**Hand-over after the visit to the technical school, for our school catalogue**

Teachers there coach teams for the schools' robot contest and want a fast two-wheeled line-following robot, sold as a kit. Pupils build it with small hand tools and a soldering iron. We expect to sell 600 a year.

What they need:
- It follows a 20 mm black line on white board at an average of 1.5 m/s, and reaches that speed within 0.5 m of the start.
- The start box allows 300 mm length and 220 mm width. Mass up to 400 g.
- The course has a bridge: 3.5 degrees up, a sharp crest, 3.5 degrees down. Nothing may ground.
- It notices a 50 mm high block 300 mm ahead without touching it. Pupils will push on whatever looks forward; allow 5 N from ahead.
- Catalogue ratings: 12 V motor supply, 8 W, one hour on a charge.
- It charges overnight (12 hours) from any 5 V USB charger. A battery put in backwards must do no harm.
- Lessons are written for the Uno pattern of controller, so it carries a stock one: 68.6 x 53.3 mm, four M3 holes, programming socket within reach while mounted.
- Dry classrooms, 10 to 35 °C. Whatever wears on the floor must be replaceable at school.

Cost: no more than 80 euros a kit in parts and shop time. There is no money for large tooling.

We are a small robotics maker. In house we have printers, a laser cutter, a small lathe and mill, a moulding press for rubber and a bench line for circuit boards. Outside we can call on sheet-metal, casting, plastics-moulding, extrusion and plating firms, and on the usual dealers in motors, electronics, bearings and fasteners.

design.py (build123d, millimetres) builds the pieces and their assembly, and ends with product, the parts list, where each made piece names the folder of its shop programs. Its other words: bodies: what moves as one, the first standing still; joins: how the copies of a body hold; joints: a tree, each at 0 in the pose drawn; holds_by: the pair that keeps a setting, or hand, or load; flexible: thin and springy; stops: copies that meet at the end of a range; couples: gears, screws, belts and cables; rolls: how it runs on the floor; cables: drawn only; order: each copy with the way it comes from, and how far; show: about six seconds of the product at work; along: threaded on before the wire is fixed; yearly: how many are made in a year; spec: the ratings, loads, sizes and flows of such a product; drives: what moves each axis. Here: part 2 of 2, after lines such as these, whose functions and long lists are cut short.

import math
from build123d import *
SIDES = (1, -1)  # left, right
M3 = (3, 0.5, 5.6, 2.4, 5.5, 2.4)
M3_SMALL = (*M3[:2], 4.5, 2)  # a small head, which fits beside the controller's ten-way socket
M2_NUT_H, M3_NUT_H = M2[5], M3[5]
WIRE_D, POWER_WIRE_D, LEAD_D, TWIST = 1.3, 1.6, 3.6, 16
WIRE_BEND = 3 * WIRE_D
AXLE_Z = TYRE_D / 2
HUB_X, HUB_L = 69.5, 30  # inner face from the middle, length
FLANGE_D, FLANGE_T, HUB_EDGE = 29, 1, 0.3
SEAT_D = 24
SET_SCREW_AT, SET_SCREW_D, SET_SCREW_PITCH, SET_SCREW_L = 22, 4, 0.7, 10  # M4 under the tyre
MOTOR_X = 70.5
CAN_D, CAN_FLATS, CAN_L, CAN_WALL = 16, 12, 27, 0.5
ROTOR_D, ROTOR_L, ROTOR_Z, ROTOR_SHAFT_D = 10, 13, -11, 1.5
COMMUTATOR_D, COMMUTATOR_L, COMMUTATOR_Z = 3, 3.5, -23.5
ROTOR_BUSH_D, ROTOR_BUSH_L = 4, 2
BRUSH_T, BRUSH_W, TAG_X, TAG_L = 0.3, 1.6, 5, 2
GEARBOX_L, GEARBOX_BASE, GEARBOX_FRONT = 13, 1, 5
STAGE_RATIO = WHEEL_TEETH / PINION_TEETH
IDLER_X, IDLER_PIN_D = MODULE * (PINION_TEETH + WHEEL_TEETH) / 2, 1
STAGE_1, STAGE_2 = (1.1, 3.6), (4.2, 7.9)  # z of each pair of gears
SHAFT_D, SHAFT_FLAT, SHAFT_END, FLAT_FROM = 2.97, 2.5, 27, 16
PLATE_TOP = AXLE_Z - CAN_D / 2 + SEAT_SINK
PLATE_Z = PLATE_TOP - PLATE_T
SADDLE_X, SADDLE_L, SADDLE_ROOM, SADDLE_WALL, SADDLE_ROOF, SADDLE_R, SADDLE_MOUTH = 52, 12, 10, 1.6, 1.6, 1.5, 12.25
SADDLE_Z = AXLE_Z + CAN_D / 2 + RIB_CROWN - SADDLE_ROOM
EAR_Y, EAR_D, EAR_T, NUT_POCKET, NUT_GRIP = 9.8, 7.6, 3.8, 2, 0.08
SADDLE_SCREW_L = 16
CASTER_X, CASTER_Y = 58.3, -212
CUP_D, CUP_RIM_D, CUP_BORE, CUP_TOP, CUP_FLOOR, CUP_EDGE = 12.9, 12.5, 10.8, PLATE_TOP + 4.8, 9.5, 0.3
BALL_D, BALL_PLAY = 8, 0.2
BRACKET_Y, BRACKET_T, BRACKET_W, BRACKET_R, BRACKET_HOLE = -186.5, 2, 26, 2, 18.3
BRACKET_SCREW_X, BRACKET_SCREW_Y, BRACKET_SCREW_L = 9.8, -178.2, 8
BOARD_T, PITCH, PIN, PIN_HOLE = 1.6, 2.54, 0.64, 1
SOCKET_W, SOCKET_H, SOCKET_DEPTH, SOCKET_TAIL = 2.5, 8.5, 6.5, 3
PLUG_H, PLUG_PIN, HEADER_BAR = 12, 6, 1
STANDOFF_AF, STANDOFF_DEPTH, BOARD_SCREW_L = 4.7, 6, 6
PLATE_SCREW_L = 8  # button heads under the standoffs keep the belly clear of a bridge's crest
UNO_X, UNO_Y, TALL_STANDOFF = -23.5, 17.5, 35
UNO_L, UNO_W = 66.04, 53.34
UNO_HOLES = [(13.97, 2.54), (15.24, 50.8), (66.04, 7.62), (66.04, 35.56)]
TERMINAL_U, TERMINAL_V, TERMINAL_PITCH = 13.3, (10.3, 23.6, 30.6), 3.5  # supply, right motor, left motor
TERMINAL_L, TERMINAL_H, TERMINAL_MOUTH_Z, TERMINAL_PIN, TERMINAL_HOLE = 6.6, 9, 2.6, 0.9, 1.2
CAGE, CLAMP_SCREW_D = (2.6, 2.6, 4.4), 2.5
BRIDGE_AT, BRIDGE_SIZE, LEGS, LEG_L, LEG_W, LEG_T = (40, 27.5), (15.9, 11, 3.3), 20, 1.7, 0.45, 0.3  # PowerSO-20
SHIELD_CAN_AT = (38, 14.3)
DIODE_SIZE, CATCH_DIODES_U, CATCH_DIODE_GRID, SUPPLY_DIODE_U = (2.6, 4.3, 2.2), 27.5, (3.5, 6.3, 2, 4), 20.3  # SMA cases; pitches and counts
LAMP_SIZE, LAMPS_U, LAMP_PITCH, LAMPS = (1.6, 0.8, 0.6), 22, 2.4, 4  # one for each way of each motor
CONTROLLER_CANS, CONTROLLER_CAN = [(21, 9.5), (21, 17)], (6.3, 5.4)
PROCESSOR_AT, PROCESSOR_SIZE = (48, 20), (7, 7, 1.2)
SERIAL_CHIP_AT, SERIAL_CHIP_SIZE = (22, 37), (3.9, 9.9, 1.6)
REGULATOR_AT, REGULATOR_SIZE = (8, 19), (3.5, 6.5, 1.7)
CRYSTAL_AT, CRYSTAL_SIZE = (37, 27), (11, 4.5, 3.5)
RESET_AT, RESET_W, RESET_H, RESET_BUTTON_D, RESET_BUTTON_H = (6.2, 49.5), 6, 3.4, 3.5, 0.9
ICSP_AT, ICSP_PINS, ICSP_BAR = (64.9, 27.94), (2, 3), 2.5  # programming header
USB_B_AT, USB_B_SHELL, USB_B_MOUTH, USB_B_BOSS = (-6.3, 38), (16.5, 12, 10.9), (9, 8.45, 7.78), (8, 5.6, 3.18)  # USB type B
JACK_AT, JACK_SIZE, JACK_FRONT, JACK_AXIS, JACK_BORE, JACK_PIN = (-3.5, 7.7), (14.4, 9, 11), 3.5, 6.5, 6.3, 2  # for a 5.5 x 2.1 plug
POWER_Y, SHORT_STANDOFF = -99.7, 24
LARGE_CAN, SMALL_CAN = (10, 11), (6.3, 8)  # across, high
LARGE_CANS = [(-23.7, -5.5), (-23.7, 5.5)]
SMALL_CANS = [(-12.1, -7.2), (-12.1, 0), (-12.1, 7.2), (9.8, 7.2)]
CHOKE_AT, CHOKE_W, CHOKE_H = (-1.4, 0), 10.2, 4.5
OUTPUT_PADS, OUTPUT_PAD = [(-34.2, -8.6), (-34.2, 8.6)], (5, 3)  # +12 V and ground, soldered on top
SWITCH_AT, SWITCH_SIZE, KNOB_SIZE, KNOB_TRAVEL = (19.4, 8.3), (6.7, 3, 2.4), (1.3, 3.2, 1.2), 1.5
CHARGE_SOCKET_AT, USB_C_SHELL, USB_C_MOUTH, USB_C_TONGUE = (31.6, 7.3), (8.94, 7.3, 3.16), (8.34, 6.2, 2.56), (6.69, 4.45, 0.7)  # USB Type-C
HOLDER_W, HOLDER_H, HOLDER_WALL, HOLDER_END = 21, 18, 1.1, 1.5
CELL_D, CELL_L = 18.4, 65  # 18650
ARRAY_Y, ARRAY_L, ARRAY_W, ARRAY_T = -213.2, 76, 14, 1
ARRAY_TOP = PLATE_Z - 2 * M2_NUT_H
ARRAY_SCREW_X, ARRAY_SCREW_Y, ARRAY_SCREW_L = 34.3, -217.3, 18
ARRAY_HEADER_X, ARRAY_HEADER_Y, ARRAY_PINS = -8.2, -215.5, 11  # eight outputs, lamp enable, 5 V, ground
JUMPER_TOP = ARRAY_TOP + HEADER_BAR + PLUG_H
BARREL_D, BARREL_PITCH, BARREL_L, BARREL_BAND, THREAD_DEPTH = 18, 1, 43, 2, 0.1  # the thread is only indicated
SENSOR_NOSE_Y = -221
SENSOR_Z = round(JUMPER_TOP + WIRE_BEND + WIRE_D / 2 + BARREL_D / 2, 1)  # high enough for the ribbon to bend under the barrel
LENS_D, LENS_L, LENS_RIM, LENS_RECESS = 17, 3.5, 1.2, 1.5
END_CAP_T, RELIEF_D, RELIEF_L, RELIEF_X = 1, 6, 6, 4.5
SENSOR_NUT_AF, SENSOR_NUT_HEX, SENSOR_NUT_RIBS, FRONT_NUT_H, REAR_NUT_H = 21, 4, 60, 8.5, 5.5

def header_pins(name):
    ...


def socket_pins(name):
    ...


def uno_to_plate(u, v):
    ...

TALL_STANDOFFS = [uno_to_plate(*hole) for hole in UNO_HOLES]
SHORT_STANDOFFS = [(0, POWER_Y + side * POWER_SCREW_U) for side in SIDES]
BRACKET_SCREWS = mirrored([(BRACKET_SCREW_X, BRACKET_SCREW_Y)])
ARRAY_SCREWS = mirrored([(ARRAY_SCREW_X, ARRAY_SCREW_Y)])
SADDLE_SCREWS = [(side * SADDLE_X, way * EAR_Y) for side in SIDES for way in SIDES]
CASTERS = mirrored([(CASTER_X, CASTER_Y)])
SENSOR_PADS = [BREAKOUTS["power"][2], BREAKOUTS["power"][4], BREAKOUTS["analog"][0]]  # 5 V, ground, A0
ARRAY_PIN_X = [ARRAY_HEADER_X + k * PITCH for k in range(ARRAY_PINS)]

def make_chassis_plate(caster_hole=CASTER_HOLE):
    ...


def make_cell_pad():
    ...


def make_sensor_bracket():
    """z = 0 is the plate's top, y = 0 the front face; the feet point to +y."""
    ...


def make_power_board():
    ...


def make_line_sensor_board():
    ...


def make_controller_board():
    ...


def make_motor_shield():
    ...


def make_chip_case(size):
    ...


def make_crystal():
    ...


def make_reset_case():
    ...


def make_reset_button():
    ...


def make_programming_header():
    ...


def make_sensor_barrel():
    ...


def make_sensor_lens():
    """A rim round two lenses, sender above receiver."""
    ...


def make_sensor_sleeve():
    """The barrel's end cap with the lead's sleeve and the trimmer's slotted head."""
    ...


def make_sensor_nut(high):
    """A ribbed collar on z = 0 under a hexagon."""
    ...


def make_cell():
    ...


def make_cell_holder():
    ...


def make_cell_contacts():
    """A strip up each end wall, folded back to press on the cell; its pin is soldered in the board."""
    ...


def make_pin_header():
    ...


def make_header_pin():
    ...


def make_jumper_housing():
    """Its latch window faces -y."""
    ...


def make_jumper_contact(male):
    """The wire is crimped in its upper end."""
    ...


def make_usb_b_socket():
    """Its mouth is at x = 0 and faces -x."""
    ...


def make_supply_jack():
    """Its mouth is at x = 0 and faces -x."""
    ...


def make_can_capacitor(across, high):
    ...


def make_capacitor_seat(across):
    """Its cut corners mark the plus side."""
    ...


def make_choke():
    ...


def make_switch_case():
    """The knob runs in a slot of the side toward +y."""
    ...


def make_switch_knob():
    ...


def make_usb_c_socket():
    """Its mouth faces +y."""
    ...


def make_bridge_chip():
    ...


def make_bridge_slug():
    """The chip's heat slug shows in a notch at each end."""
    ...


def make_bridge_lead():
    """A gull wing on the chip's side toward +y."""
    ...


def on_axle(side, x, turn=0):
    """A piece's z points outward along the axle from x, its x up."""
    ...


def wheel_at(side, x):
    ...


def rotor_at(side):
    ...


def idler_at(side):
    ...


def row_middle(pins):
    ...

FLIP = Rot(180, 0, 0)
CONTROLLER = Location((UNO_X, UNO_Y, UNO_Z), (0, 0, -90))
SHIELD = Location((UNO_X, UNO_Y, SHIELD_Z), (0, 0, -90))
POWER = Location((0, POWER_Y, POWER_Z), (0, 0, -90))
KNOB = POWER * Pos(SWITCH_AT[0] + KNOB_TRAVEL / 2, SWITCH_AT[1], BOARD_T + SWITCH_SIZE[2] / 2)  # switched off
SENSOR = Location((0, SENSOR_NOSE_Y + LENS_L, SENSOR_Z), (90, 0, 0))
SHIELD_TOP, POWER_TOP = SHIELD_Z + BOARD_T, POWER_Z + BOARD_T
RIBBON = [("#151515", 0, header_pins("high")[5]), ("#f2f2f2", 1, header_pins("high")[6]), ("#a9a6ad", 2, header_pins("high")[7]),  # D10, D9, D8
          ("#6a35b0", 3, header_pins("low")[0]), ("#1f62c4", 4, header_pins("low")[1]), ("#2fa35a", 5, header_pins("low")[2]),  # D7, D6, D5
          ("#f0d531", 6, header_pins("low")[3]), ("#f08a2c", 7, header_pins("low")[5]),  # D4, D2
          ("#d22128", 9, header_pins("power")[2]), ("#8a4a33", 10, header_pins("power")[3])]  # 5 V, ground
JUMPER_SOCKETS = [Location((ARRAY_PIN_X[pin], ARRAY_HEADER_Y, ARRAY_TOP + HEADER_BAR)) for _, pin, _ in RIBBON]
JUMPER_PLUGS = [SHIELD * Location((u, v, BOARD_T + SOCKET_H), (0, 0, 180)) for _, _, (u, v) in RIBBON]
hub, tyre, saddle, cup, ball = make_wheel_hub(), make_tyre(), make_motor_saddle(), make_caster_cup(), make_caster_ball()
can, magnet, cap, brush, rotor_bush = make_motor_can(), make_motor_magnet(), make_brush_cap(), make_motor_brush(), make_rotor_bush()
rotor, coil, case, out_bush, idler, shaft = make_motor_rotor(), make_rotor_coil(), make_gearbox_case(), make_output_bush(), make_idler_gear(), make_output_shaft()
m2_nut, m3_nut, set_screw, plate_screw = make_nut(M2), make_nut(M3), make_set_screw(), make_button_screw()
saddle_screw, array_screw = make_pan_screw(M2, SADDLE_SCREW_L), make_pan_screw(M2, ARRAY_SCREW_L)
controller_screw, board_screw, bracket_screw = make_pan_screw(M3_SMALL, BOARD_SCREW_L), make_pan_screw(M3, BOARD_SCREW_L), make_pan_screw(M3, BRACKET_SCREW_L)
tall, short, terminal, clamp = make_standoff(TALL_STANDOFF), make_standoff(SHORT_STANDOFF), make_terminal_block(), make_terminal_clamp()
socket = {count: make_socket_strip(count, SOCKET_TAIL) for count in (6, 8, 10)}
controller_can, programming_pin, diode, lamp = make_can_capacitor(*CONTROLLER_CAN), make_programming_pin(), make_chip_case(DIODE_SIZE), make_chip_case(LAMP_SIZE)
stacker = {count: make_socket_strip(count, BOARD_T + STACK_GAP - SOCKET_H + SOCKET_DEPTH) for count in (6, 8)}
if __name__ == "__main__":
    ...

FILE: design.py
    large_can, large_seat, small_can, small_seat = make_can_capacitor(*LARGE_CAN), make_capacitor_seat(LARGE_CAN[0]), make_can_capacitor(*SMALL_CAN), make_capacitor_seat(SMALL_CAN[0])
    housing, male, female, header_pin, leg = make_jumper_housing(), make_jumper_contact(True), make_jumper_contact(False), make_header_pin(), make_bridge_lead()
    assembly = Compound(children=[
        Location((0, 0, PLATE_Z)) * make_chassis_plate(),  # Chassis plate-1
        *[Location((x, y, 0)) * cup for x, y in CASTERS],  # Caster cup
        *[Location((x, y, BALL_D / 2)) * ball for x, y in CASTERS],  # Caster ball
        *[on_axle(side, MOTOR_X) * can for side in SIDES],  # Motor can
        *[on_axle(side, MOTOR_X, turn) * magnet for side in SIDES for turn in (0, 180)],  # Motor magnet
        *[on_axle(side, MOTOR_X) * cap for side in SIDES],  # Motor brush cap
        *[on_axle(side, MOTOR_X, turn) * brush for side in SIDES for turn in (0, 180)],  # Motor brush
        *[on_axle(side, MOTOR_X - back) * rotor_bush for side in SIDES for back in (CAN_L, ROTOR_BUSH_L)],  # Rotor bush
        *[rotor_at(side) * rotor for side in SIDES],  # Motor rotor
        *[rotor_at(side) * Rot(0, 0, turn) * coil for side in SIDES for turn in (0, 120, 240)],  # Rotor coil
        *[on_axle(side, MOTOR_X) * case for side in SIDES],  # Gearbox case
        *[on_axle(side, MOTOR_X) * out_bush for side in SIDES],  # Output bush
        *[idler_at(side) * idler for side in SIDES],  # Idler gear
        *[wheel_at(side, MOTOR_X) * shaft for side in SIDES],  # Output shaft
        *[Location((side * SADDLE_X, 0, SADDLE_Z)) * saddle for side in SIDES],  # Motor saddle
        *[Location((x, y, PLATE_Z)) * FLIP * saddle_screw for x, y in SADDLE_SCREWS],  # Saddle screw
        *[Location((x, y, SADDLE_Z + EAR_T - NUT_POCKET)) * m2_nut for x, y in SADDLE_SCREWS],  # Saddle nut, thread lock
        *[wheel_at(side, HUB_X) * hub for side in SIDES],  # Wheel hub
        *[wheel_at(side, HUB_X + SET_SCREW_AT) * Location((0, SHAFT_FLAT - SHAFT_D / 2 + SET_SCREW_L, 0), (-90, 0, 0)) * set_screw for side in SIDES],  # Hub set screw, thread lock
        *[wheel_at(side, HUB_X + FLANGE_T) * tyre for side in SIDES],  # Tyre
        Location((0, ARRAY_Y, ARRAY_TOP), (0, 180, 0)) * make_line_sensor_board(),  # Line sensor board-1
        Location((ARRAY_PIN_X[ARRAY_PINS // 2], ARRAY_HEADER_Y, ARRAY_TOP)) * make_pin_header(),  # Pin header-1
        *[Location((x, ARRAY_HEADER_Y, ARRAY_TOP)) * header_pin for x in ARRAY_PIN_X],  # Header pin
        *[Location((x, y, ARRAY_TOP - ARRAY_T)) * FLIP * array_screw for x, y in ARRAY_SCREWS],  # Array screw
        *[Location((x, y, z)) * m2_nut for z in (ARRAY_TOP, ARRAY_TOP + M2_NUT_H) for x, y in ARRAY_SCREWS],  # Spacer nut
        *[Location((x, y, PLATE_TOP)) * m2_nut for x, y in ARRAY_SCREWS],  # Array nut
        *[place * housing for place in JUMPER_SOCKETS],  # Jumper socket
        *[place * female for place in JUMPER_SOCKETS],  # Socket contact
        *[Location((x, y, PLATE_TOP)) * tall for x, y in TALL_STANDOFFS],  # Tall standoff
        *[Location((x, y, PLATE_TOP)) * short for x, y in SHORT_STANDOFFS],  # Short standoff
        *[Location((x, y, PLATE_Z)) * FLIP * plate_screw for x, y in TALL_STANDOFFS + SHORT_STANDOFFS],  # Plate screw
        *[Location((x, y, PLATE_Z - M3_NUT_H)) * m3_nut for x, y in BRACKET_SCREWS],  # Plate nut
        CONTROLLER * make_controller_board(),  # Controller board-1
        CONTROLLER * row_middle(socket_pins("analog")) * socket[6],  # Six-way socket-1
        *[CONTROLLER * row_middle(socket_pins(name)) * socket[8] for name in ("power", "low")],  # Eight-way socket
        CONTROLLER * row_middle(socket_pins("high")) * socket[10],  # Ten-way socket-1
        CONTROLLER * Pos(*USB_B_AT, BOARD_T) * make_usb_b_socket(),  # USB-B socket-1
        CONTROLLER * Pos(*JACK_AT, BOARD_T) * make_supply_jack(),  # Supply jack-1
        CONTROLLER * Pos(*PROCESSOR_AT, BOARD_T) * make_chip_case(PROCESSOR_SIZE),  # Processor-1
        CONTROLLER * Pos(*SERIAL_CHIP_AT, BOARD_T) * make_chip_case(SERIAL_CHIP_SIZE),  # Serial chip-1
        CONTROLLER * Pos(*REGULATOR_AT, BOARD_T) * make_chip_case(REGULATOR_SIZE),  # Regulator-1
        CONTROLLER * Pos(*CRYSTAL_AT, BOARD_T) * make_crystal(),  # Crystal-1
        *[CONTROLLER * Pos(u, v, BOARD_T) * controller_can for u, v in CONTROLLER_CANS],  # Controller capacitor
        CONTROLLER * Pos(*RESET_AT, BOARD_T) * make_reset_case(),  # Reset case-1
        CONTROLLER * Pos(*RESET_AT, BOARD_T) * make_reset_button(),  # Reset button-1
        CONTROLLER * Pos(*ICSP_AT, BOARD_T) * make_programming_header(),  # Programming header-1
        *[CONTROLLER * Pos(*ICSP_AT, BOARD_T) * place * programming_pin for place in GridLocations(PITCH, PITCH, *ICSP_PINS)],  # Programming pin
        *[CONTROLLER * Pos(u, v, BOARD_T) * controller_screw for u, v in UNO_HOLES],  # Controller screw
        SHIELD * make_motor_shield(),  # Motor shield-1
        *[SHIELD * row_middle(header_pins(name)) * stacker[6] for name in ("power", "analog")],  # Six-way stacking header
        *[SHIELD * row_middle(header_pins(name)) * stacker[8] for name in ("low", "high")],  # Eight-way stacking header
        *[SHIELD * Pos(TERMINAL_U, v, BOARD_T) * terminal for v in TERMINAL_V],  # Terminal block
        *[SHIELD * Pos(TERMINAL_U, v + pole * TERMINAL_PITCH / 2, BOARD_T) * clamp for v in TERMINAL_V for pole in SIDES],  # Terminal clamp
        SHIELD * Pos(*BRIDGE_AT, BOARD_T) * make_bridge_chip(),  # Motor driver chip-1
        SHIELD * Pos(*BRIDGE_AT, BOARD_T) * make_bridge_slug(),  # Motor driver slug-1
        *[SHIELD * Location((*BRIDGE_AT, BOARD_T), (0, 0, turn)) * place * leg for turn in (0, 180) for place in GridLocations(PITCH / 2, 0, LEGS // 2, 1)],  # Motor driver lead
        SHIELD * Pos(*SHIELD_CAN_AT, BOARD_T) * small_can,  # Shield capacitor-1
        SHIELD * Pos(*SHIELD_CAN_AT, BOARD_T) * small_seat,  # Shield capacitor seat-1
        *[SHIELD * Pos(CATCH_DIODES_U, BRIDGE_AT[1], BOARD_T) * place * diode for place in GridLocations(*CATCH_DIODE_GRID)],  # Shield diode
        SHIELD * Pos(SUPPLY_DIODE_U, TERMINAL_V[0], BOARD_T) * diode,  # Shield diode-9
        *[SHIELD * Pos(LAMPS_U, BRIDGE_AT[1], BOARD_T) * place * lamp for place in GridLocations(0, LAMP_PITCH, 1, LAMPS)],  # Direction lamp
        *[place * housing for place in JUMPER_PLUGS],  # Jumper plug
        *[place * male for place in JUMPER_PLUGS],  # Plug contact
        POWER * make_power_board(),  # Power board-1
        *[POWER * Pos(u, v, BOARD_T) * large_can for u, v in LARGE_CANS],  # Large capacitor
        *[POWER * Pos(u, v, BOARD_T) * large_seat for u, v in LARGE_CANS],  # Large capacitor seat
        *[POWER * Pos(u, v, BOARD_T) * small_can for u, v in SMALL_CANS],  # Small capacitor
        *[POWER * Pos(u, v, BOARD_T) * small_seat for u, v in SMALL_CANS],  # Small capacitor seat
        POWER * Pos(*CHOKE_AT, BOARD_T) * make_choke(),  # Boost choke-1
        POWER * Pos(*SWITCH_AT, BOARD_T) * make_switch_case(),  # Slide switch-1
        KNOB * make_switch_knob(),  # Switch knob-1
        POWER * Pos(*CHARGE_SOCKET_AT, BOARD_T) * make_usb_c_socket(),  # USB-C socket-1
        POWER * FLIP * make_cell_holder(),  # Cell holder-1
        POWER * FLIP * make_cell_contacts(),  # Cell contacts-1
        POWER * Location((CELL_L / 2, 0, -HOLDER_WALL - CELL_D / 2), (0, -90, 0)) * make_cell(),  # Cell-1
        Location((0, POWER_Y, PLATE_TOP)) * make_cell_pad(),  # Cell pad-1
        *[Location((x, y, POWER_TOP)) * board_screw for x, y in SHORT_STANDOFFS],  # Board screw
        Location((0, BRACKET_Y, PLATE_TOP)) * make_sensor_bracket(),  # Sensor bracket-1
        *[Location((x, y, PLATE_TOP + BRACKET_T)) * bracket_screw for x, y in BRACKET_SCREWS],  # Bracket screw
        SENSOR * make_sensor_barrel(),  # Obstacle sensor barrel-1
        SENSOR * make_sensor_lens(),  # Obstacle sensor lens-1
        SENSOR * Pos(0, 0, -BARREL_L) * make_sensor_sleeve(),  # Obstacle sensor sleeve-1
        Location((0, BRACKET_Y, SENSOR_Z), (90, 0, 0)) * make_sensor_nut(FRONT_NUT_H),  # Front sensor nut-1
        Location((0, BRACKET_Y + BRACKET_T, SENSOR_Z), (-90, 0, 0)) * make_sensor_nut(REAR_NUT_H),  # Rear sensor nut-1
    ])


def copies(name, *numbers):
    return [f"{name}-{n}" for n in numbers]


def cable(d, colour, points, start=None, end=None):
    """A smooth wire through points; start and end are its directions there."""
    points = [Vector(p) for p in points]
    steps = [(b - a).normalized() for a, b in zip(points, points[1:])]
    ways = [Vector(start) if start else steps[0], *(a + b for a, b in zip(steps, steps[1:])), Vector(end) if end else steps[-1]]
    return {"d": d, "finish": f"{colour} plastic", "through": [["frame", [round(v, 2) for v in p], [round(v, 3) for v in way.normalized()]] for p, way in zip(points, ways)]}


def over_plate(points):
    return [(x, y, PLATE_TOP + high) for x, y, high in points]


def ribbon_wire(k):
    """From the line sensor board through the bracket, round both short standoffs and the cell's pad, up the front of the stack and into the shield."""
    colour, pin, socket_at = RIBBON[k]
    lane, (x, y), first = (k - 4.5) * WIRE_D, uno_to_plate(*socket_at), ARRAY_PIN_X[pin]
    parted, rise, top = lane + (-1.7 if k < 4 else 4.3), lane - 4.5, SHIELD_TOP + SOCKET_H + PLUG_H
    bend = [(first, ARRAY_HEADER_Y + WIRE_BEND * (1 - math.cos(turn)), JUMPER_TOP + WIRE_BEND * math.sin(turn)) for turn in map(math.radians, (0, 35, 70, 105))]
    points = bend + over_plate([(0.45 * first + 0.55 * lane, -200, 6.8), (lane, -187, 4.3), (lane, -175, 3.8), (parted, -143.5, 2.1), (parted, -126, 1.7), (parted, -76, 1.7),
                                (parted, -56.5, 3), (rise, -46, 12.5), (rise, -47, 22.5), (rise, -53, 34.5), (rise, -55.8 - 0.3 * lane, 49.5)])
    if socket_at[1] > UNO_W / 2:
        points += over_plate([(0.85 * lane - 2.5, -51.5 - 0.7 * lane, 66.5), (0.55 * lane + 6, -41.5 - 0.85 * lane, 77 + 0.5 * lane), (0.3 * lane + 16, (y - 43 - lane) / 2, 79.5 + 0.8 * lane)])
        return cable(WIRE_D, colour, [*points, (x - 2, y - 1.5, top + 4.8 + 0.3 * lane), (x, y, top)], (0, 0, 1), (0, 0, -1))
    lift = (9 - k) * WIRE_D
    points += over_plate([(rise, -59.5, 60.5), (rise - 2.5, -55, 71), (rise - 9, -43, 77 + lift)])
    return cable(WIRE_D, colour, [*points, (x + 4, y - 8, top + 5 + lift), (x, y, top)], (0, 0, 1), (-0.2, 0.5, -1))


def terminal_mouth(block, pole):
    x, y = uno_to_plate(TERMINAL_U - CAGE[0] / 2, TERMINAL_V[block] + pole * TERMINAL_PITCH / 2)
    return x, y, SHIELD_TOP + TERMINAL_MOUTH_Z


def motor_wire(side, pole):
    """One wire of a twisted pair, from a solder tag under the controller to its terminal."""
    way = Spline(*over_plate({1: [(32, 0, 7.2), (26, -4.5, 6.5), (18, -7, 7), (11.5, 0, 11.5), (7, 12, 19.5), (5.5, 20, 30.5)],
                              -1: [(-32, 0, 7.5), (-23, -2, 9.5), (-13, 2, 11.5), (-6, 10.5, 14.5), (-1, 18, 22.5), (0, 20.5, 30.5)]}[side]))
    count = round(4 * way.length / TWIST)
    twisted = []
    for k in range(count + 1):
        heading = way % (k / count)
        up = heading.cross(Vector(0, 0, 1)).cross(heading).normalized()
        twisted.append(way @ (k / count) + up.rotate(Axis((0, 0, 0), heading), 90 * k) * (pole * WIRE_D / 2))
    tag = (on_axle(side, MOTOR_X) * Pos(pole * TAG_X, pole * (COMMUTATOR_D + BRUSH_T) / 2, -CAN_L - TAG_L)).position
    x, y, z = terminal_mouth(2 if side > 0 else 1, pole)
    points = [tag, *twisted, *over_plate([(min(x, 7), 19.5, 39.5), (min(x, 7.3), 15, 49)]), (x, y + 3.5, z), (x, y, z)]
    return cable(WIRE_D, "#1d4f9e" if pole > 0 else "#151515", points, (-side, 0, -0.4 * pole), (0, -1, 0))


def supply_wire(pole):
    """From its pad on the power board under the controller to the shield's supply terminal."""
    u, v = OUTPUT_PADS[pole > 0]
    x, y, z = terminal_mouth(0, pole)
    points = {-1: [(-6, -61, 30.5), (1, -56, 31.5), (5.3, -49.5, 26), (6.3, -40.5, 16), (8, -30.5, 7.5), (14, -20.5, 5.5), (12, -6.5, 14.5), (2, 7, 21.5), (-7.5, 19.5, 31.5), (-8.5, 19.5, 41.5), (-10.5, 17, 49)],
              1: [(8.2, -61, 29), (7.5, -54.5, 28), (7.7, -48, 21.5), (8, -39, 13), (9.5, -29, 4.5), (15.5, -19.5, 3.5), (14, -5.5, 13.5), (4, 8, 20.5), (-5.5, 19.5, 31.5), (-6.5, 19.5, 41.5), (-8, 16.5, 49)]}[pole]
    return cable(POWER_WIRE_D, "#d22128" if pole < 0 else "#151515", [(v, POWER_Y - u, POWER_TOP), *over_plate(points), (x, y + 4, z), (x, y, z)], (0, 0.7, 1), (0, -1, 0))


def sensor_wires():
    """The obstacle sensor's lead, and its three cores to their pads on the shield."""
    lead = [(RELIEF_X, SENSOR_NOSE_Y + LENS_L + BARREL_L + END_CAP_T + RELIEF_L, SENSOR_Z),
            *over_plate([(6.5, -156.5, 19), (11.5, -142.5, 14.5), (13, -128.5, 10.8), (13, -110.5, 9.8), (13, -91.5, 11.5), (13.5, -74, 12), (12.5, -63, 10.8), (8.5, -54, 9.5), (7.3, -45.5, 8.5),
                         (11, -37.5, 8.2), (18, -34, 9.2), (26, -35, 12.5), (32, -39.5, 18.5), (35.3, -46.5, 29.5), (33, -51, 40.5), (26, -53.5, 49), (17, -53, 53)])]
    cores = {"#b8622a": [(7, -48.5, 57), (-2, -37.5, 61), (-11, -26, 61.5), (-17, -21.3, 57)],
             "#1f52c4": [(8, -50.5, 58.5), (0, -44.5, 64.5), (-9, -35.5, 65), (-16.5, -27.7, 58.5)],
             "#151515": [(9.5, -51, 55.5), (1, -46.5, 58), (-9.5, -39.5, 59.5), (-16.5, -34.5, 56.5)]}
    return [cable(LEAD_D, "#1a1a1a", lead, (0, 1, 0)),
            *[cable(WIRE_D, colour, [lead[-1], *over_plate(way), (*uno_to_plate(*pad), SHIELD_TOP)], None, (0, 0, -1)) for (colour, way), pad in zip(cores.items(), SENSOR_PADS)]]


def motor_copies(n):
    pair, coils = (2 * n - 1, 2 * n), range(3 * n - 2, 3 * n + 1)
    return [*[f"{name}-{n}" for name in ("Motor can", "Motor brush cap", "Motor rotor", "Gearbox case", "Output bush", "Idler gear", "Output shaft")],
            *copies("Motor magnet", *pair), *copies("Motor brush", *pair), *copies("Rotor bush", *pair), *copies("Rotor coil", *coils)]


def put(names, way=None, travel=0):
    return {"put": names, "from": way, "travel": travel} if way else {"put": names}


def standoff_entry(length):
    threads = [{"male": False, "d": M3[0], "pitch": M3[1], "from": [0, 0, end], "to": [0, 0, abs(end - STANDOFF_DEPTH)]} for end in (0, length)]
    return {"bought": f"hexagon standoff M3 x {length}, female-female, {STANDOFF_AF} across flats, brass", "material": "brass", "finish": "brass", "threads": threads}


def unit_entries(bought, body, metal):
    """A bought part's insulator and its metal, each as name, material, finish and grams."""
    return {name: {"bought": bought, "material": material, "finish": finish, "grams": grams} for name, material, finish, grams in (body, metal)}


def board_entries(bought, parts):
    """The parts that show on a bought board."""
    return {name: {"bought": bought, "material": material, "finish": finish, "grams": grams} for name, (_, material, finish, grams) in parts.items()}


def board_copies(parts):
    return [copy for name, (count, *_) in parts.items() for copy in copies(name, *range(1, count + 1))]


def units(names, *numbers):
    return [f"{name}-{n}" for n in numbers for name in names]


def sensor_nut_entry(high):
    return {"bought": f"plastic sensor nut M18 x 1, {high} high", "material": "PA6", "finish": BLACK,
            "threads": [{"male": False, "d": BARREL_D, "pitch": BARREL_PITCH, "from": [0, 0, 0], "to": [0, 0, high]}]}


ABOVE, BELOW, BLACK = [0, 0, 1], [0, 0, -1], "black plastic"
HEADER_PINS = copies("Header pin", *range(1, ARRAY_PINS + 1))
SMALL_CAPACITOR, LARGE_CAPACITOR = ("Small capacitor", "Small capacitor seat"), ("Large capacitor", "Large capacitor seat")
DRIVES = [(1, "left", 1), (2, "right", -1)]
GEARMOTOR = "gearmotor 16 mm, brushed 050 motor with spur gearbox 4.84:1, 12 V, 3000 rpm, stall 1 A"
OBSTACLE_SENSOR = "infrared proximity sensor M18 x 1, 30 to 800 mm, 5 V 25 mA, NPN"
CASTER = f"miniature plastic ball caster, plug-in {CUP_D}, acetal ball {BALL_D} mm"
UNO = "Uno R3 controller board, surface-mount ATmega328P, 16 MHz, 5 V logic, 7 to 12 V in"
UNO_PARTS = {  # copies, material, finish and grams of each
    "Controller board": (1, "FR4", "#14356e plastic", 11), "Six-way socket": (1, "PBT-GF30", BLACK, 0.5), "Eight-way socket": (2, "PBT-GF30", BLACK, 0.65),
    "Ten-way socket": (1, "PBT-GF30", BLACK, 0.8), "USB-B socket": (1, "brass", "nickel", 3.3), "Supply jack": (1, "PBT-GF30", BLACK, 1.3),
    "Processor": (1, "epoxy", BLACK, 0.15), "Serial chip": (1, "epoxy", BLACK, 0.15), "Regulator": (1, "epoxy", BLACK, 0.1), "Crystal": (1, "steel", "nickel", 0.5),
    "Controller capacitor": (len(CONTROLLER_CANS), "aluminium", "aluminium", 0.3), "Reset case": (1, "PA6", "nickel", 0.2), "Reset button": (1, "PA6", "#8f2f22 plastic", 0.03),
    "Programming header": (1, "PBT-GF30", BLACK, 0.15), "Programming pin": (math.prod(ICSP_PINS), "brass", "nickel", 0.04)}
ARDUMOTO = "Ardumoto motor shield HW-172, L298P dual H-bridge, 15 V, 2 A a channel, with stacking headers and terminals"
ARDUMOTO_PARTS = {
    "Motor shield": (1, "FR4", "#c4161c plastic", 9.5), "Six-way stacking header": (2, "PBT-GF30", BLACK, 0.6), "Eight-way stacking header": (2, "PBT-GF30", BLACK, 0.8),
    "Terminal block": (len(TERMINAL_V), "PA6", "#7fd083 plastic", 0.3), "Terminal clamp": (2 * len(TERMINAL_V), "brass", "nickel", 0.35),
    "Motor driver chip": (1, "epoxy", BLACK, 1.4), "Motor driver slug": (1, "copper", "nickel", 0.4), "Motor driver lead": (LEGS, "copper", "nickel", 0.003),
    "Shield capacitor": (1, "aluminium", "aluminium", 0.4), "Shield capacitor seat": (1, "PA6", BLACK, 0.04),
    "Shield diode": (math.prod(CATCH_DIODE_GRID[2:]) + 1, "epoxy", BLACK, 0.06), "Direction lamp": (LAMPS, "epoxy", "white plastic", 0.001)}
SWITCH = "slide switch SPDT, side knob, with detents, 12 V 0.3 A"
HOLDER = "battery holder 1 x 18650 with solder pins, 75 x 21 x 18"

product = {
    "name": "Two-wheel line follower robot",
    "yearly": 600,
    "pieces": {
        "Chassis plate": {"folder": "chassis_plate", "material": "acrylic", "finish": "#0c0c0e plastic"},
        "Wheel hub": {"folder": "wheel_hub", "material": "aluminium 6061-T6", "finish": "aluminium",
                      "threads": [{"male": False, "d": SET_SCREW_D, "pitch": SET_SCREW_PITCH, "from": [0, SEAT_D / 2, SET_SCREW_AT], "to": [0, 0, SET_SCREW_AT]}]},
        "Tyre": {"folder": "tyre", "material": "silicone", "finish": "#ff6a22 plastic"},  # Shore A 20; drawn as moulded: on its seat it is about 1 larger
        "Cell pad": {"folder": "cell_pad", "material": "foam", "finish": BLACK},  # closed-cell EPDM, self-adhesive; drawn unsqueezed
        "Sensor bracket": {"folder": "sensor_bracket", "material": "acrylic", "finish": "clear"},
        "Power board": {"folder": "power_board", "material": "FR4", "finish": "#161616 plastic"},
        "Line sensor board": {"folder": "line_sensor_board", "material": "FR4", "finish": "#c4161c plastic"},
        "Motor can": {"bought": GEARMOTOR, "material": "steel", "finish": "zinc steel"},
        "Motor magnet": {"bought": GEARMOTOR, "material": "ferrite", "finish": "dark grey plastic", "grams": 1.3},

        "Motor brush cap": {"bought": GEARMOTOR, "material": "PA6", "finish": BLACK},
        "Motor brush": {"bought": GEARMOTOR, "material": "phosphor bronze", "finish": "brass"},
        "Rotor bush": {"bought": GEARMOTOR, "material": "sintered bronze", "finish": "bronze"},
        "Motor rotor": {"bought": GEARMOTOR, "material": "steel", "finish": "steel"},
        "Rotor coil": {"bought": GEARMOTOR, "material": "copper", "finish": "copper", "grams": 0.5},
        "Gearbox case": {"bought": GEARMOTOR, "material": "steel", "finish": "zinc steel", "grams": 5},
        "Output bush": {"bought": GEARMOTOR, "material": "sintered bronze", "finish": "bronze"},
        "Idler gear": {"bought": GEARMOTOR, "material": "steel", "finish": "steel"},
        "Output shaft": {"bought": GEARMOTOR, "material": "steel", "finish": "steel"},
        "Motor saddle": {"bought": "plastic gearmotor bracket, 12 mm size, with two M2 nut traps", "material": "PA6", "finish": "white plastic"},
        "Caster cup": {"bought": CASTER, "material": "HDPE", "finish": "#e6e6ea plastic"},
        "Caster ball": {"bought": CASTER, "material": "acetal (POM)", "finish": "white plastic"},
        **board_entries(UNO, UNO_PARTS),
        **board_entries(ARDUMOTO, ARDUMOTO_PARTS),
        "Obstacle sensor barrel": {"bought": OBSTACLE_SENSOR, "material": "ABS", "finish": "#f7b918 plastic", "grams": 12,
                                   "threads": [{"male": True, "d": BARREL_D, "pitch": BARREL_PITCH, "from": [0, 0, 0], "to": [0, 0, -BARREL_L]}]},
        "Obstacle sensor lens": {"bought": OBSTACLE_SENSOR, "material": "PC", "finish": "#4a1c45 plastic"},
        "Obstacle sensor sleeve": {"bought": OBSTACLE_SENSOR, "material": "PVC", "finish": "#33222c plastic"},
        "Front sensor nut": sensor_nut_entry(FRONT_NUT_H),
        "Rear sensor nut": sensor_nut_entry(REAR_NUT_H),
        "Cell": {"bought": "CELL 18650 lithium-ion, 3.7 V, 3 Ah, 10 A", "finish": "#d9d9dc plastic", "grams": 48},
        "Cell holder": {"bought": HOLDER, "material": "PA6", "finish": BLACK},
        "Cell contacts": {"bought": HOLDER, "material": "spring steel", "finish": "nickel", "flexible": True},
        **unit_entries("aluminium capacitor 1000 uF 16 V, 10 x 10.5", ("Large capacitor seat", "PA6", BLACK, 0.1), ("Large capacitor", "aluminium", "aluminium", 1.3)),
        **unit_entries("aluminium capacitor 100 uF 25 V, 6.3 x 7.7", ("Small capacitor seat", "PA6", BLACK, 0.04), ("Small capacitor", "aluminium", "aluminium", 0.4)),
        "Boost choke": {"bought": "shielded inductor 2.2 uH, 12 A, saturating at 15 A, 10 x 10", "material": "ferrite", "finish": "#2b2b2d plastic", "grams": 1.6},
        "Slide switch": {"bought": SWITCH, "material": "stainless steel 304", "finish": "nickel", "grams": 0.15},
        "Switch knob": {"bought": SWITCH, "material": "PA6", "finish": BLACK},
        "USB-C socket": {"bought": "USB-C receptacle, 6 pins, power only, 5 V 3 A", "material": "stainless steel 304", "finish": "nickel", "grams": 0.6},
        **unit_entries("pin header 1x11, 2.54 mm pitch, low profile", ("Pin header", "PBT-GF30", BLACK, 0.1), ("Header pin", "brass", "nickel", 0.03)),
        **unit_entries("crimp jumper connector, female, 2.54 mm, 12 long", ("Jumper socket", "PA6", BLACK, 0.05), ("Socket contact", "phosphor bronze", "nickel", 0.06)),
        **unit_entries("crimp jumper connector, male, 2.54 mm, 12 long", ("Jumper plug", "PA6", BLACK, 0.05), ("Plug contact", "brass", "nickel", 0.08)),
        "Tall standoff": standoff_entry(TALL_STANDOFF),
        "Short standoff": standoff_entry(SHORT_STANDOFF),
        "Controller screw": {"bought": f"pan head screw M3 x {BOARD_SCREW_L}, small head {M3_SMALL[2]}, cross recess", "material": "steel", "finish": "zinc steel",
                             "threads": [{"male": True, "d": M3[0], "pitch": M3[1], "from": [0, 0, 0], "to": [0, 0, -BOARD_SCREW_L]}]},
        "Board screw": {"bought": f"ISO7045 M3x{BOARD_SCREW_L}", "finish": "zinc steel"},
        "Bracket screw": {"bought": f"ISO7045 M3x{BRACKET_SCREW_L}", "finish": "zinc steel"},
        "Saddle screw": {"bought": f"ISO7045 M2x{SADDLE_SCREW_L}", "finish": "zinc steel"},
        "Array screw": {"bought": f"ISO7045 M2x{ARRAY_SCREW_L}", "finish": "zinc steel"},
        "Plate screw": {"bought": f"ISO7380 M3x{PLATE_SCREW_L}", "finish": "zinc steel"},
        "Plate nut": {"bought": "ISO4032 M3", "finish": "zinc steel"},
        "Saddle nut, thread lock": {"bought": "ISO4032 M2", "finish": "zinc steel"},  # 0.015 N m; the lock goes in the nut only, as it would craze the plate
        "Spacer nut": {"bought": "ISO4032 M2", "finish": "zinc steel"},
        "Array nut": {"bought": "ISO4032 M2", "finish": "zinc steel"},
        "Hub set screw, thread lock": {"bought": f"ISO4026 M{SET_SCREW_D}x{SET_SCREW_L}", "finish": "blackened steel"},
    },
    "bodies": {
        "frame": ["Chassis plate-1"],
        **{f"{side} wheel": [f"{name}-{n}" for name in ("Output shaft", "Wheel hub", "Hub set screw, thread lock", "Tyre")] for n, side, _ in DRIVES},
        **{f"{side} idler": [f"Idler gear-{n}"] for n, side, _ in DRIVES},
        **{f"{side} rotor": [f"Motor rotor-{n}", *copies("Rotor coil", *range(3 * n - 2, 3 * n + 1))] for n, side, _ in DRIVES},
        **{f"{side} caster ball": [f"Caster ball-{n}"] for n, side, _ in DRIVES},
        "switch knob": ["Switch knob-1"],
    },
    # Each motor is held in its notch by its saddle and two screws, which have no join of their own
    "joins": [
        *[[f"Caster cup-{n}", "Chassis plate-1", "press"] for n in (1, 2)],  # the robot's weight bears on the flange
        *[[f"Saddle nut, thread lock-{n}", f"Motor saddle-{(n + 1) // 2}", "press"] for n in range(1, 5)],
        ["Cell pad-1", "Chassis plate-1", "glue"],
        *[[f"Tyre-{n}", f"Wheel hub-{n}", "press"] for n in (1, 2)],  # rolled on over the flange by hand, and off again to reach the set screw
        *[[name, "Controller board-1", "solder"] for name in board_copies(UNO_PARTS) if name not in ("Controller board-1", "Reset button-1", "Programming header-1")],
        ["Reset button-1", "Reset case-1", "crimp"],  # kept by the case's cover; its click isn't drawn
        *[[name, "Programming header-1", "press"] for name in copies("Programming pin", *range(1, math.prod(ICSP_PINS) + 1))],
        *[[header, socket, "press"] for header, socket in (  # plugged into sprung contacts
            ("Six-way stacking header-1", "Eight-way socket-1"), ("Six-way stacking header-2", "Six-way socket-1"),
            ("Eight-way stacking header-1", "Eight-way socket-2"), ("Eight-way stacking header-2", "Ten-way socket-1"))],
        *[[name, "Power board-1", "solder"] for name in [*copies("Large capacitor", 1, 2), *copies("Small capacitor", 1, 2, 3, 4), "Boost choke-1", "Slide switch-1", "USB-C socket-1", "Cell contacts-1"]],
        ["Cell contacts-1", "Cell-1", "clamp"],
        *[[name, "Line sensor board-1", "solder"] for name in HEADER_PINS],
        # Both ends of the ribbon are plugged, and pull off by hand
        *[[f"Socket contact-{n}", HEADER_PINS[pin], "press"] for n, (_, pin, _) in enumerate(RIBBON, 1)],
        *[[f"Plug contact-{n}", "Eight-way stacking header-2" if n <= 3 else "Eight-way stacking header-1" if n <= 8 else "Six-way stacking header-1", "press"] for n in range(1, 11)],
    ],
    "joints": [
        *[{"name": f"{side} wheel", "type": "hinge", "on": "frame", "moves": f"{side} wheel", "at": [way * (MOTOR_X + GEARBOX_L), 0, AXLE_Z], "axis": [1, 0, 0]} for _, side, way in DRIVES],
        *[{"name": f"{side} idler", "type": "hinge", "on": "frame", "moves": f"{side} idler", "at": [way * (MOTOR_X + STAGE_2[0]), 0, AXLE_Z + IDLER_X], "axis": [1, 0, 0]} for _, side, way in DRIVES],
        *[{"name": f"{side} rotor", "type": "hinge", "on": "frame", "moves": f"{side} rotor", "at": [way * (MOTOR_X + ROTOR_Z), 0, AXLE_Z], "axis": [1, 0, 0]} for _, side, way in DRIVES],
        # The balls roll on every way without end
        *[{"name": f"{side} caster", "type": "ball", "on": "frame", "moves": f"{side} caster ball", "at": [way * CASTER_X, CASTER_Y, BALL_D / 2], "axis": [1, 0, 0], "range": [-180, 180]} for _, side, way in DRIVES],
        {"name": "switch", "type": "slide", "on": "frame", "moves": "switch knob", "at": list(KNOB.position), "axis": [0, 1, 0], "range": [0, KNOB_TRAVEL], "holds_by": ["Slide switch-1", "Switch knob-1"]},
    ],
    "stops": [{"joint": "switch", "at": end, "between": ["Switch knob-1", "Slide switch-1"]} for end in (0, KNOB_TRAVEL)],
    "couples": [
        *[{"follows": f"{side} idler", "drive": f"{side} wheel", "ratio": -STAGE_RATIO, "between": [f"Idler gear-{n}", f"Output shaft-{n}"]} for n, side, _ in DRIVES],
        *[{"follows": f"{side} rotor", "drive": f"{side} idler", "ratio": -STAGE_RATIO, "between": [f"Motor rotor-{n}", f"Idler gear-{n}"]} for n, side, _ in DRIVES],
    ],
    # The ratings are the gearmotor's at a full 12 V; behind the bridge it gets 10 V running and 9.5 V stalled
    "drives": [{"joint": f"{side} wheel", "by": [f"Motor can-{n}", f"Motor rotor-{n}"], "rated": 0.006, "peak": 0.025, "speed": 18000} for n, side, _ in DRIVES],
    "rolls": {"along": [0, -1, 0], "wheels": [["left wheel", "Tyre-1"], ["right wheel", "Tyre-2"], ["left caster.turn", "Caster ball-1"], ["right caster.turn", "Caster ball-2"]]},
    # Rails
    #   3.7 V, 9 A at a start: the cell, through a 10 A fuse, its reverse guard, its protection and the transistor that the slide switch works, to the boost converter;
    #     charged from USB-C with the switch off, at 0.3 A
    #   12 V, 2 A at a start (1.9 A from a cell of 3.4 V), 0.7 A with the motors at their rated torque: boost converter, resettable fuse that holds 1.5 A,
    #     red and black leads to the shield's supply terminal; feeds the L298P and the controller's VIN
    #   5 V, 0.2 A: the controller's regulator, fed from VIN; feeds the processor, the L298P's logic and both sensors
    # Loads
    #   right motor, 1 A stalled at 12 V, so 0.8 A behind the bridge: L298P channel A (D3 speed, D12 direction), twisted pair to the middle terminal
    #   left motor, the same: L298P channel B (D11 speed, D13 direction), twisted pair to the left terminal
    #     the L298P loses 1.8 W with both motors at their rated torque, which warms it by about 50 K on its board
    #     the program ramps a reversal, and stops both motors when the line is lost
    #   line sensors: D2 and D4 to D10, 5 V and ground by the ten-wire ribbon
    #   obstacle sensor: A0, 5 V and ground by its own three-core lead
    #   stop: the slide switch on the power board cuts the 12 V and 5 V rails; USB-B feeds only the 5 V rail, never the motors; the jack is not used
    "cables": [*[ribbon_wire(k) for k in range(len(RIBBON))], *[motor_wire(side, pole) for side in SIDES for pole in SIDES], *[supply_wire(pole) for pole in SIDES], *sensor_wires()],
    "order": [
        put(["Chassis plate-1"]),
        *[put(units(("Caster cup", "Caster ball"), n), BELOW, 15) for n in (1, 2)],
        *[put(motor_copies(n), ABOVE, 20) for n in (1, 2)],
        *[step for n in (1, 2) for step in ({"group": f"saddle {n}", "steps": [put([f"Motor saddle-{n}"]), put(copies("Saddle nut, thread lock", 2 * n - 1, 2 * n), ABOVE, 12)]},
                                            put([f"@saddle {n}"], ABOVE, 15))],
        put(copies("Saddle screw", 1, 2, 3, 4), BELOW, 20),
        *[step for n, _, way in DRIVES for step in (put([f"Wheel hub-{n}"], [way, 0, 0], 35),
                                                     put([f"Hub set screw, thread lock-{n}"], list((wheel_at(way, 0) * Pos(0, 1, 0)).position - wheel_at(way, 0).position), 20),
                                                     put([f"Tyre-{n}"], [way, 0, 0], 35))],
        put([*copies("Tall standoff", 1, 2, 3, 4), *copies("Short standoff", 1, 2)], ABOVE, 15),
        put(copies("Plate screw", *range(1, 7)), BELOW, 15),
        put(["Sensor bracket-1", "Cell pad-1"], ABOVE, 15),
        put(copies("Bracket screw", 1, 2), ABOVE, 40),
        put(copies("Plate nut", 1, 2), BELOW, 10),
        {"group": "obstacle sensor", "steps": [put(["Obstacle sensor barrel-1", "Obstacle sensor lens-1", "Obstacle sensor sleeve-1"]), put(["Front sensor nut-1"], [0, 1, 0], 35)]},
        put(["@obstacle sensor"], [0, -1, 0], 60),
        put(["Rear sensor nut-1"], [0, 1, 0], 20),
        {"group": "line array", "steps": [
            put(["Line sensor board-1"]), put(["Pin header-1", *HEADER_PINS], ABOVE, 10), put(copies("Array screw", 1, 2), BELOW, 25),
            put(copies("Spacer nut", 1, 2), ABOVE, 22), put(copies("Spacer nut", 3, 4), ABOVE, 22), *[put(units(("Jumper socket", "Socket contact"), n), ABOVE, 15) for n in range(1, 11)]]},
        put(["@line array"], BELOW, 25),
        put(copies("Array nut", 1, 2), ABOVE, 15),
        put(board_copies(UNO_PARTS), ABOVE, 15),
        put(copies("Controller screw", 1, 2, 3, 4), ABOVE, 20),
        put(board_copies(ARDUMOTO_PARTS), ABOVE, 20),
        {"group": "power module", "steps": [
            put(["Power board-1"]), put([*units(LARGE_CAPACITOR, 1, 2), *units(SMALL_CAPACITOR, 1, 2, 3, 4), "Boost choke-1", "USB-C socket-1"], ABOVE, 15),
            put(["Slide switch-1", "Switch knob-1"], ABOVE, 15),
            put(["Cell holder-1", "Cell contacts-1"], BELOW, 15), put(["Cell-1"], BELOW, 25)]},
        put(["@power module"], ABOVE, 60),
        put(copies("Board screw", 1, 2), ABOVE, 20),
        *[put(units(("Jumper plug", "Plug contact"), n), ABOVE, 15) for n in range(1, 11)],
    ],
    "show": [{"move": {"switch": KNOB_TRAVEL}, "seconds": 0.5}, {"light": True, "seconds": 0.5}, {"move": {"roll": 600}, "seconds": 2.5}, {"move": {"roll": 0}, "seconds": 2.5}],
    "spec": {"grams": 353, "size": [2 * (HUB_X + HUB_L), 260, None], "volts": 12, "watts": 8, "run_hours": 1},
}
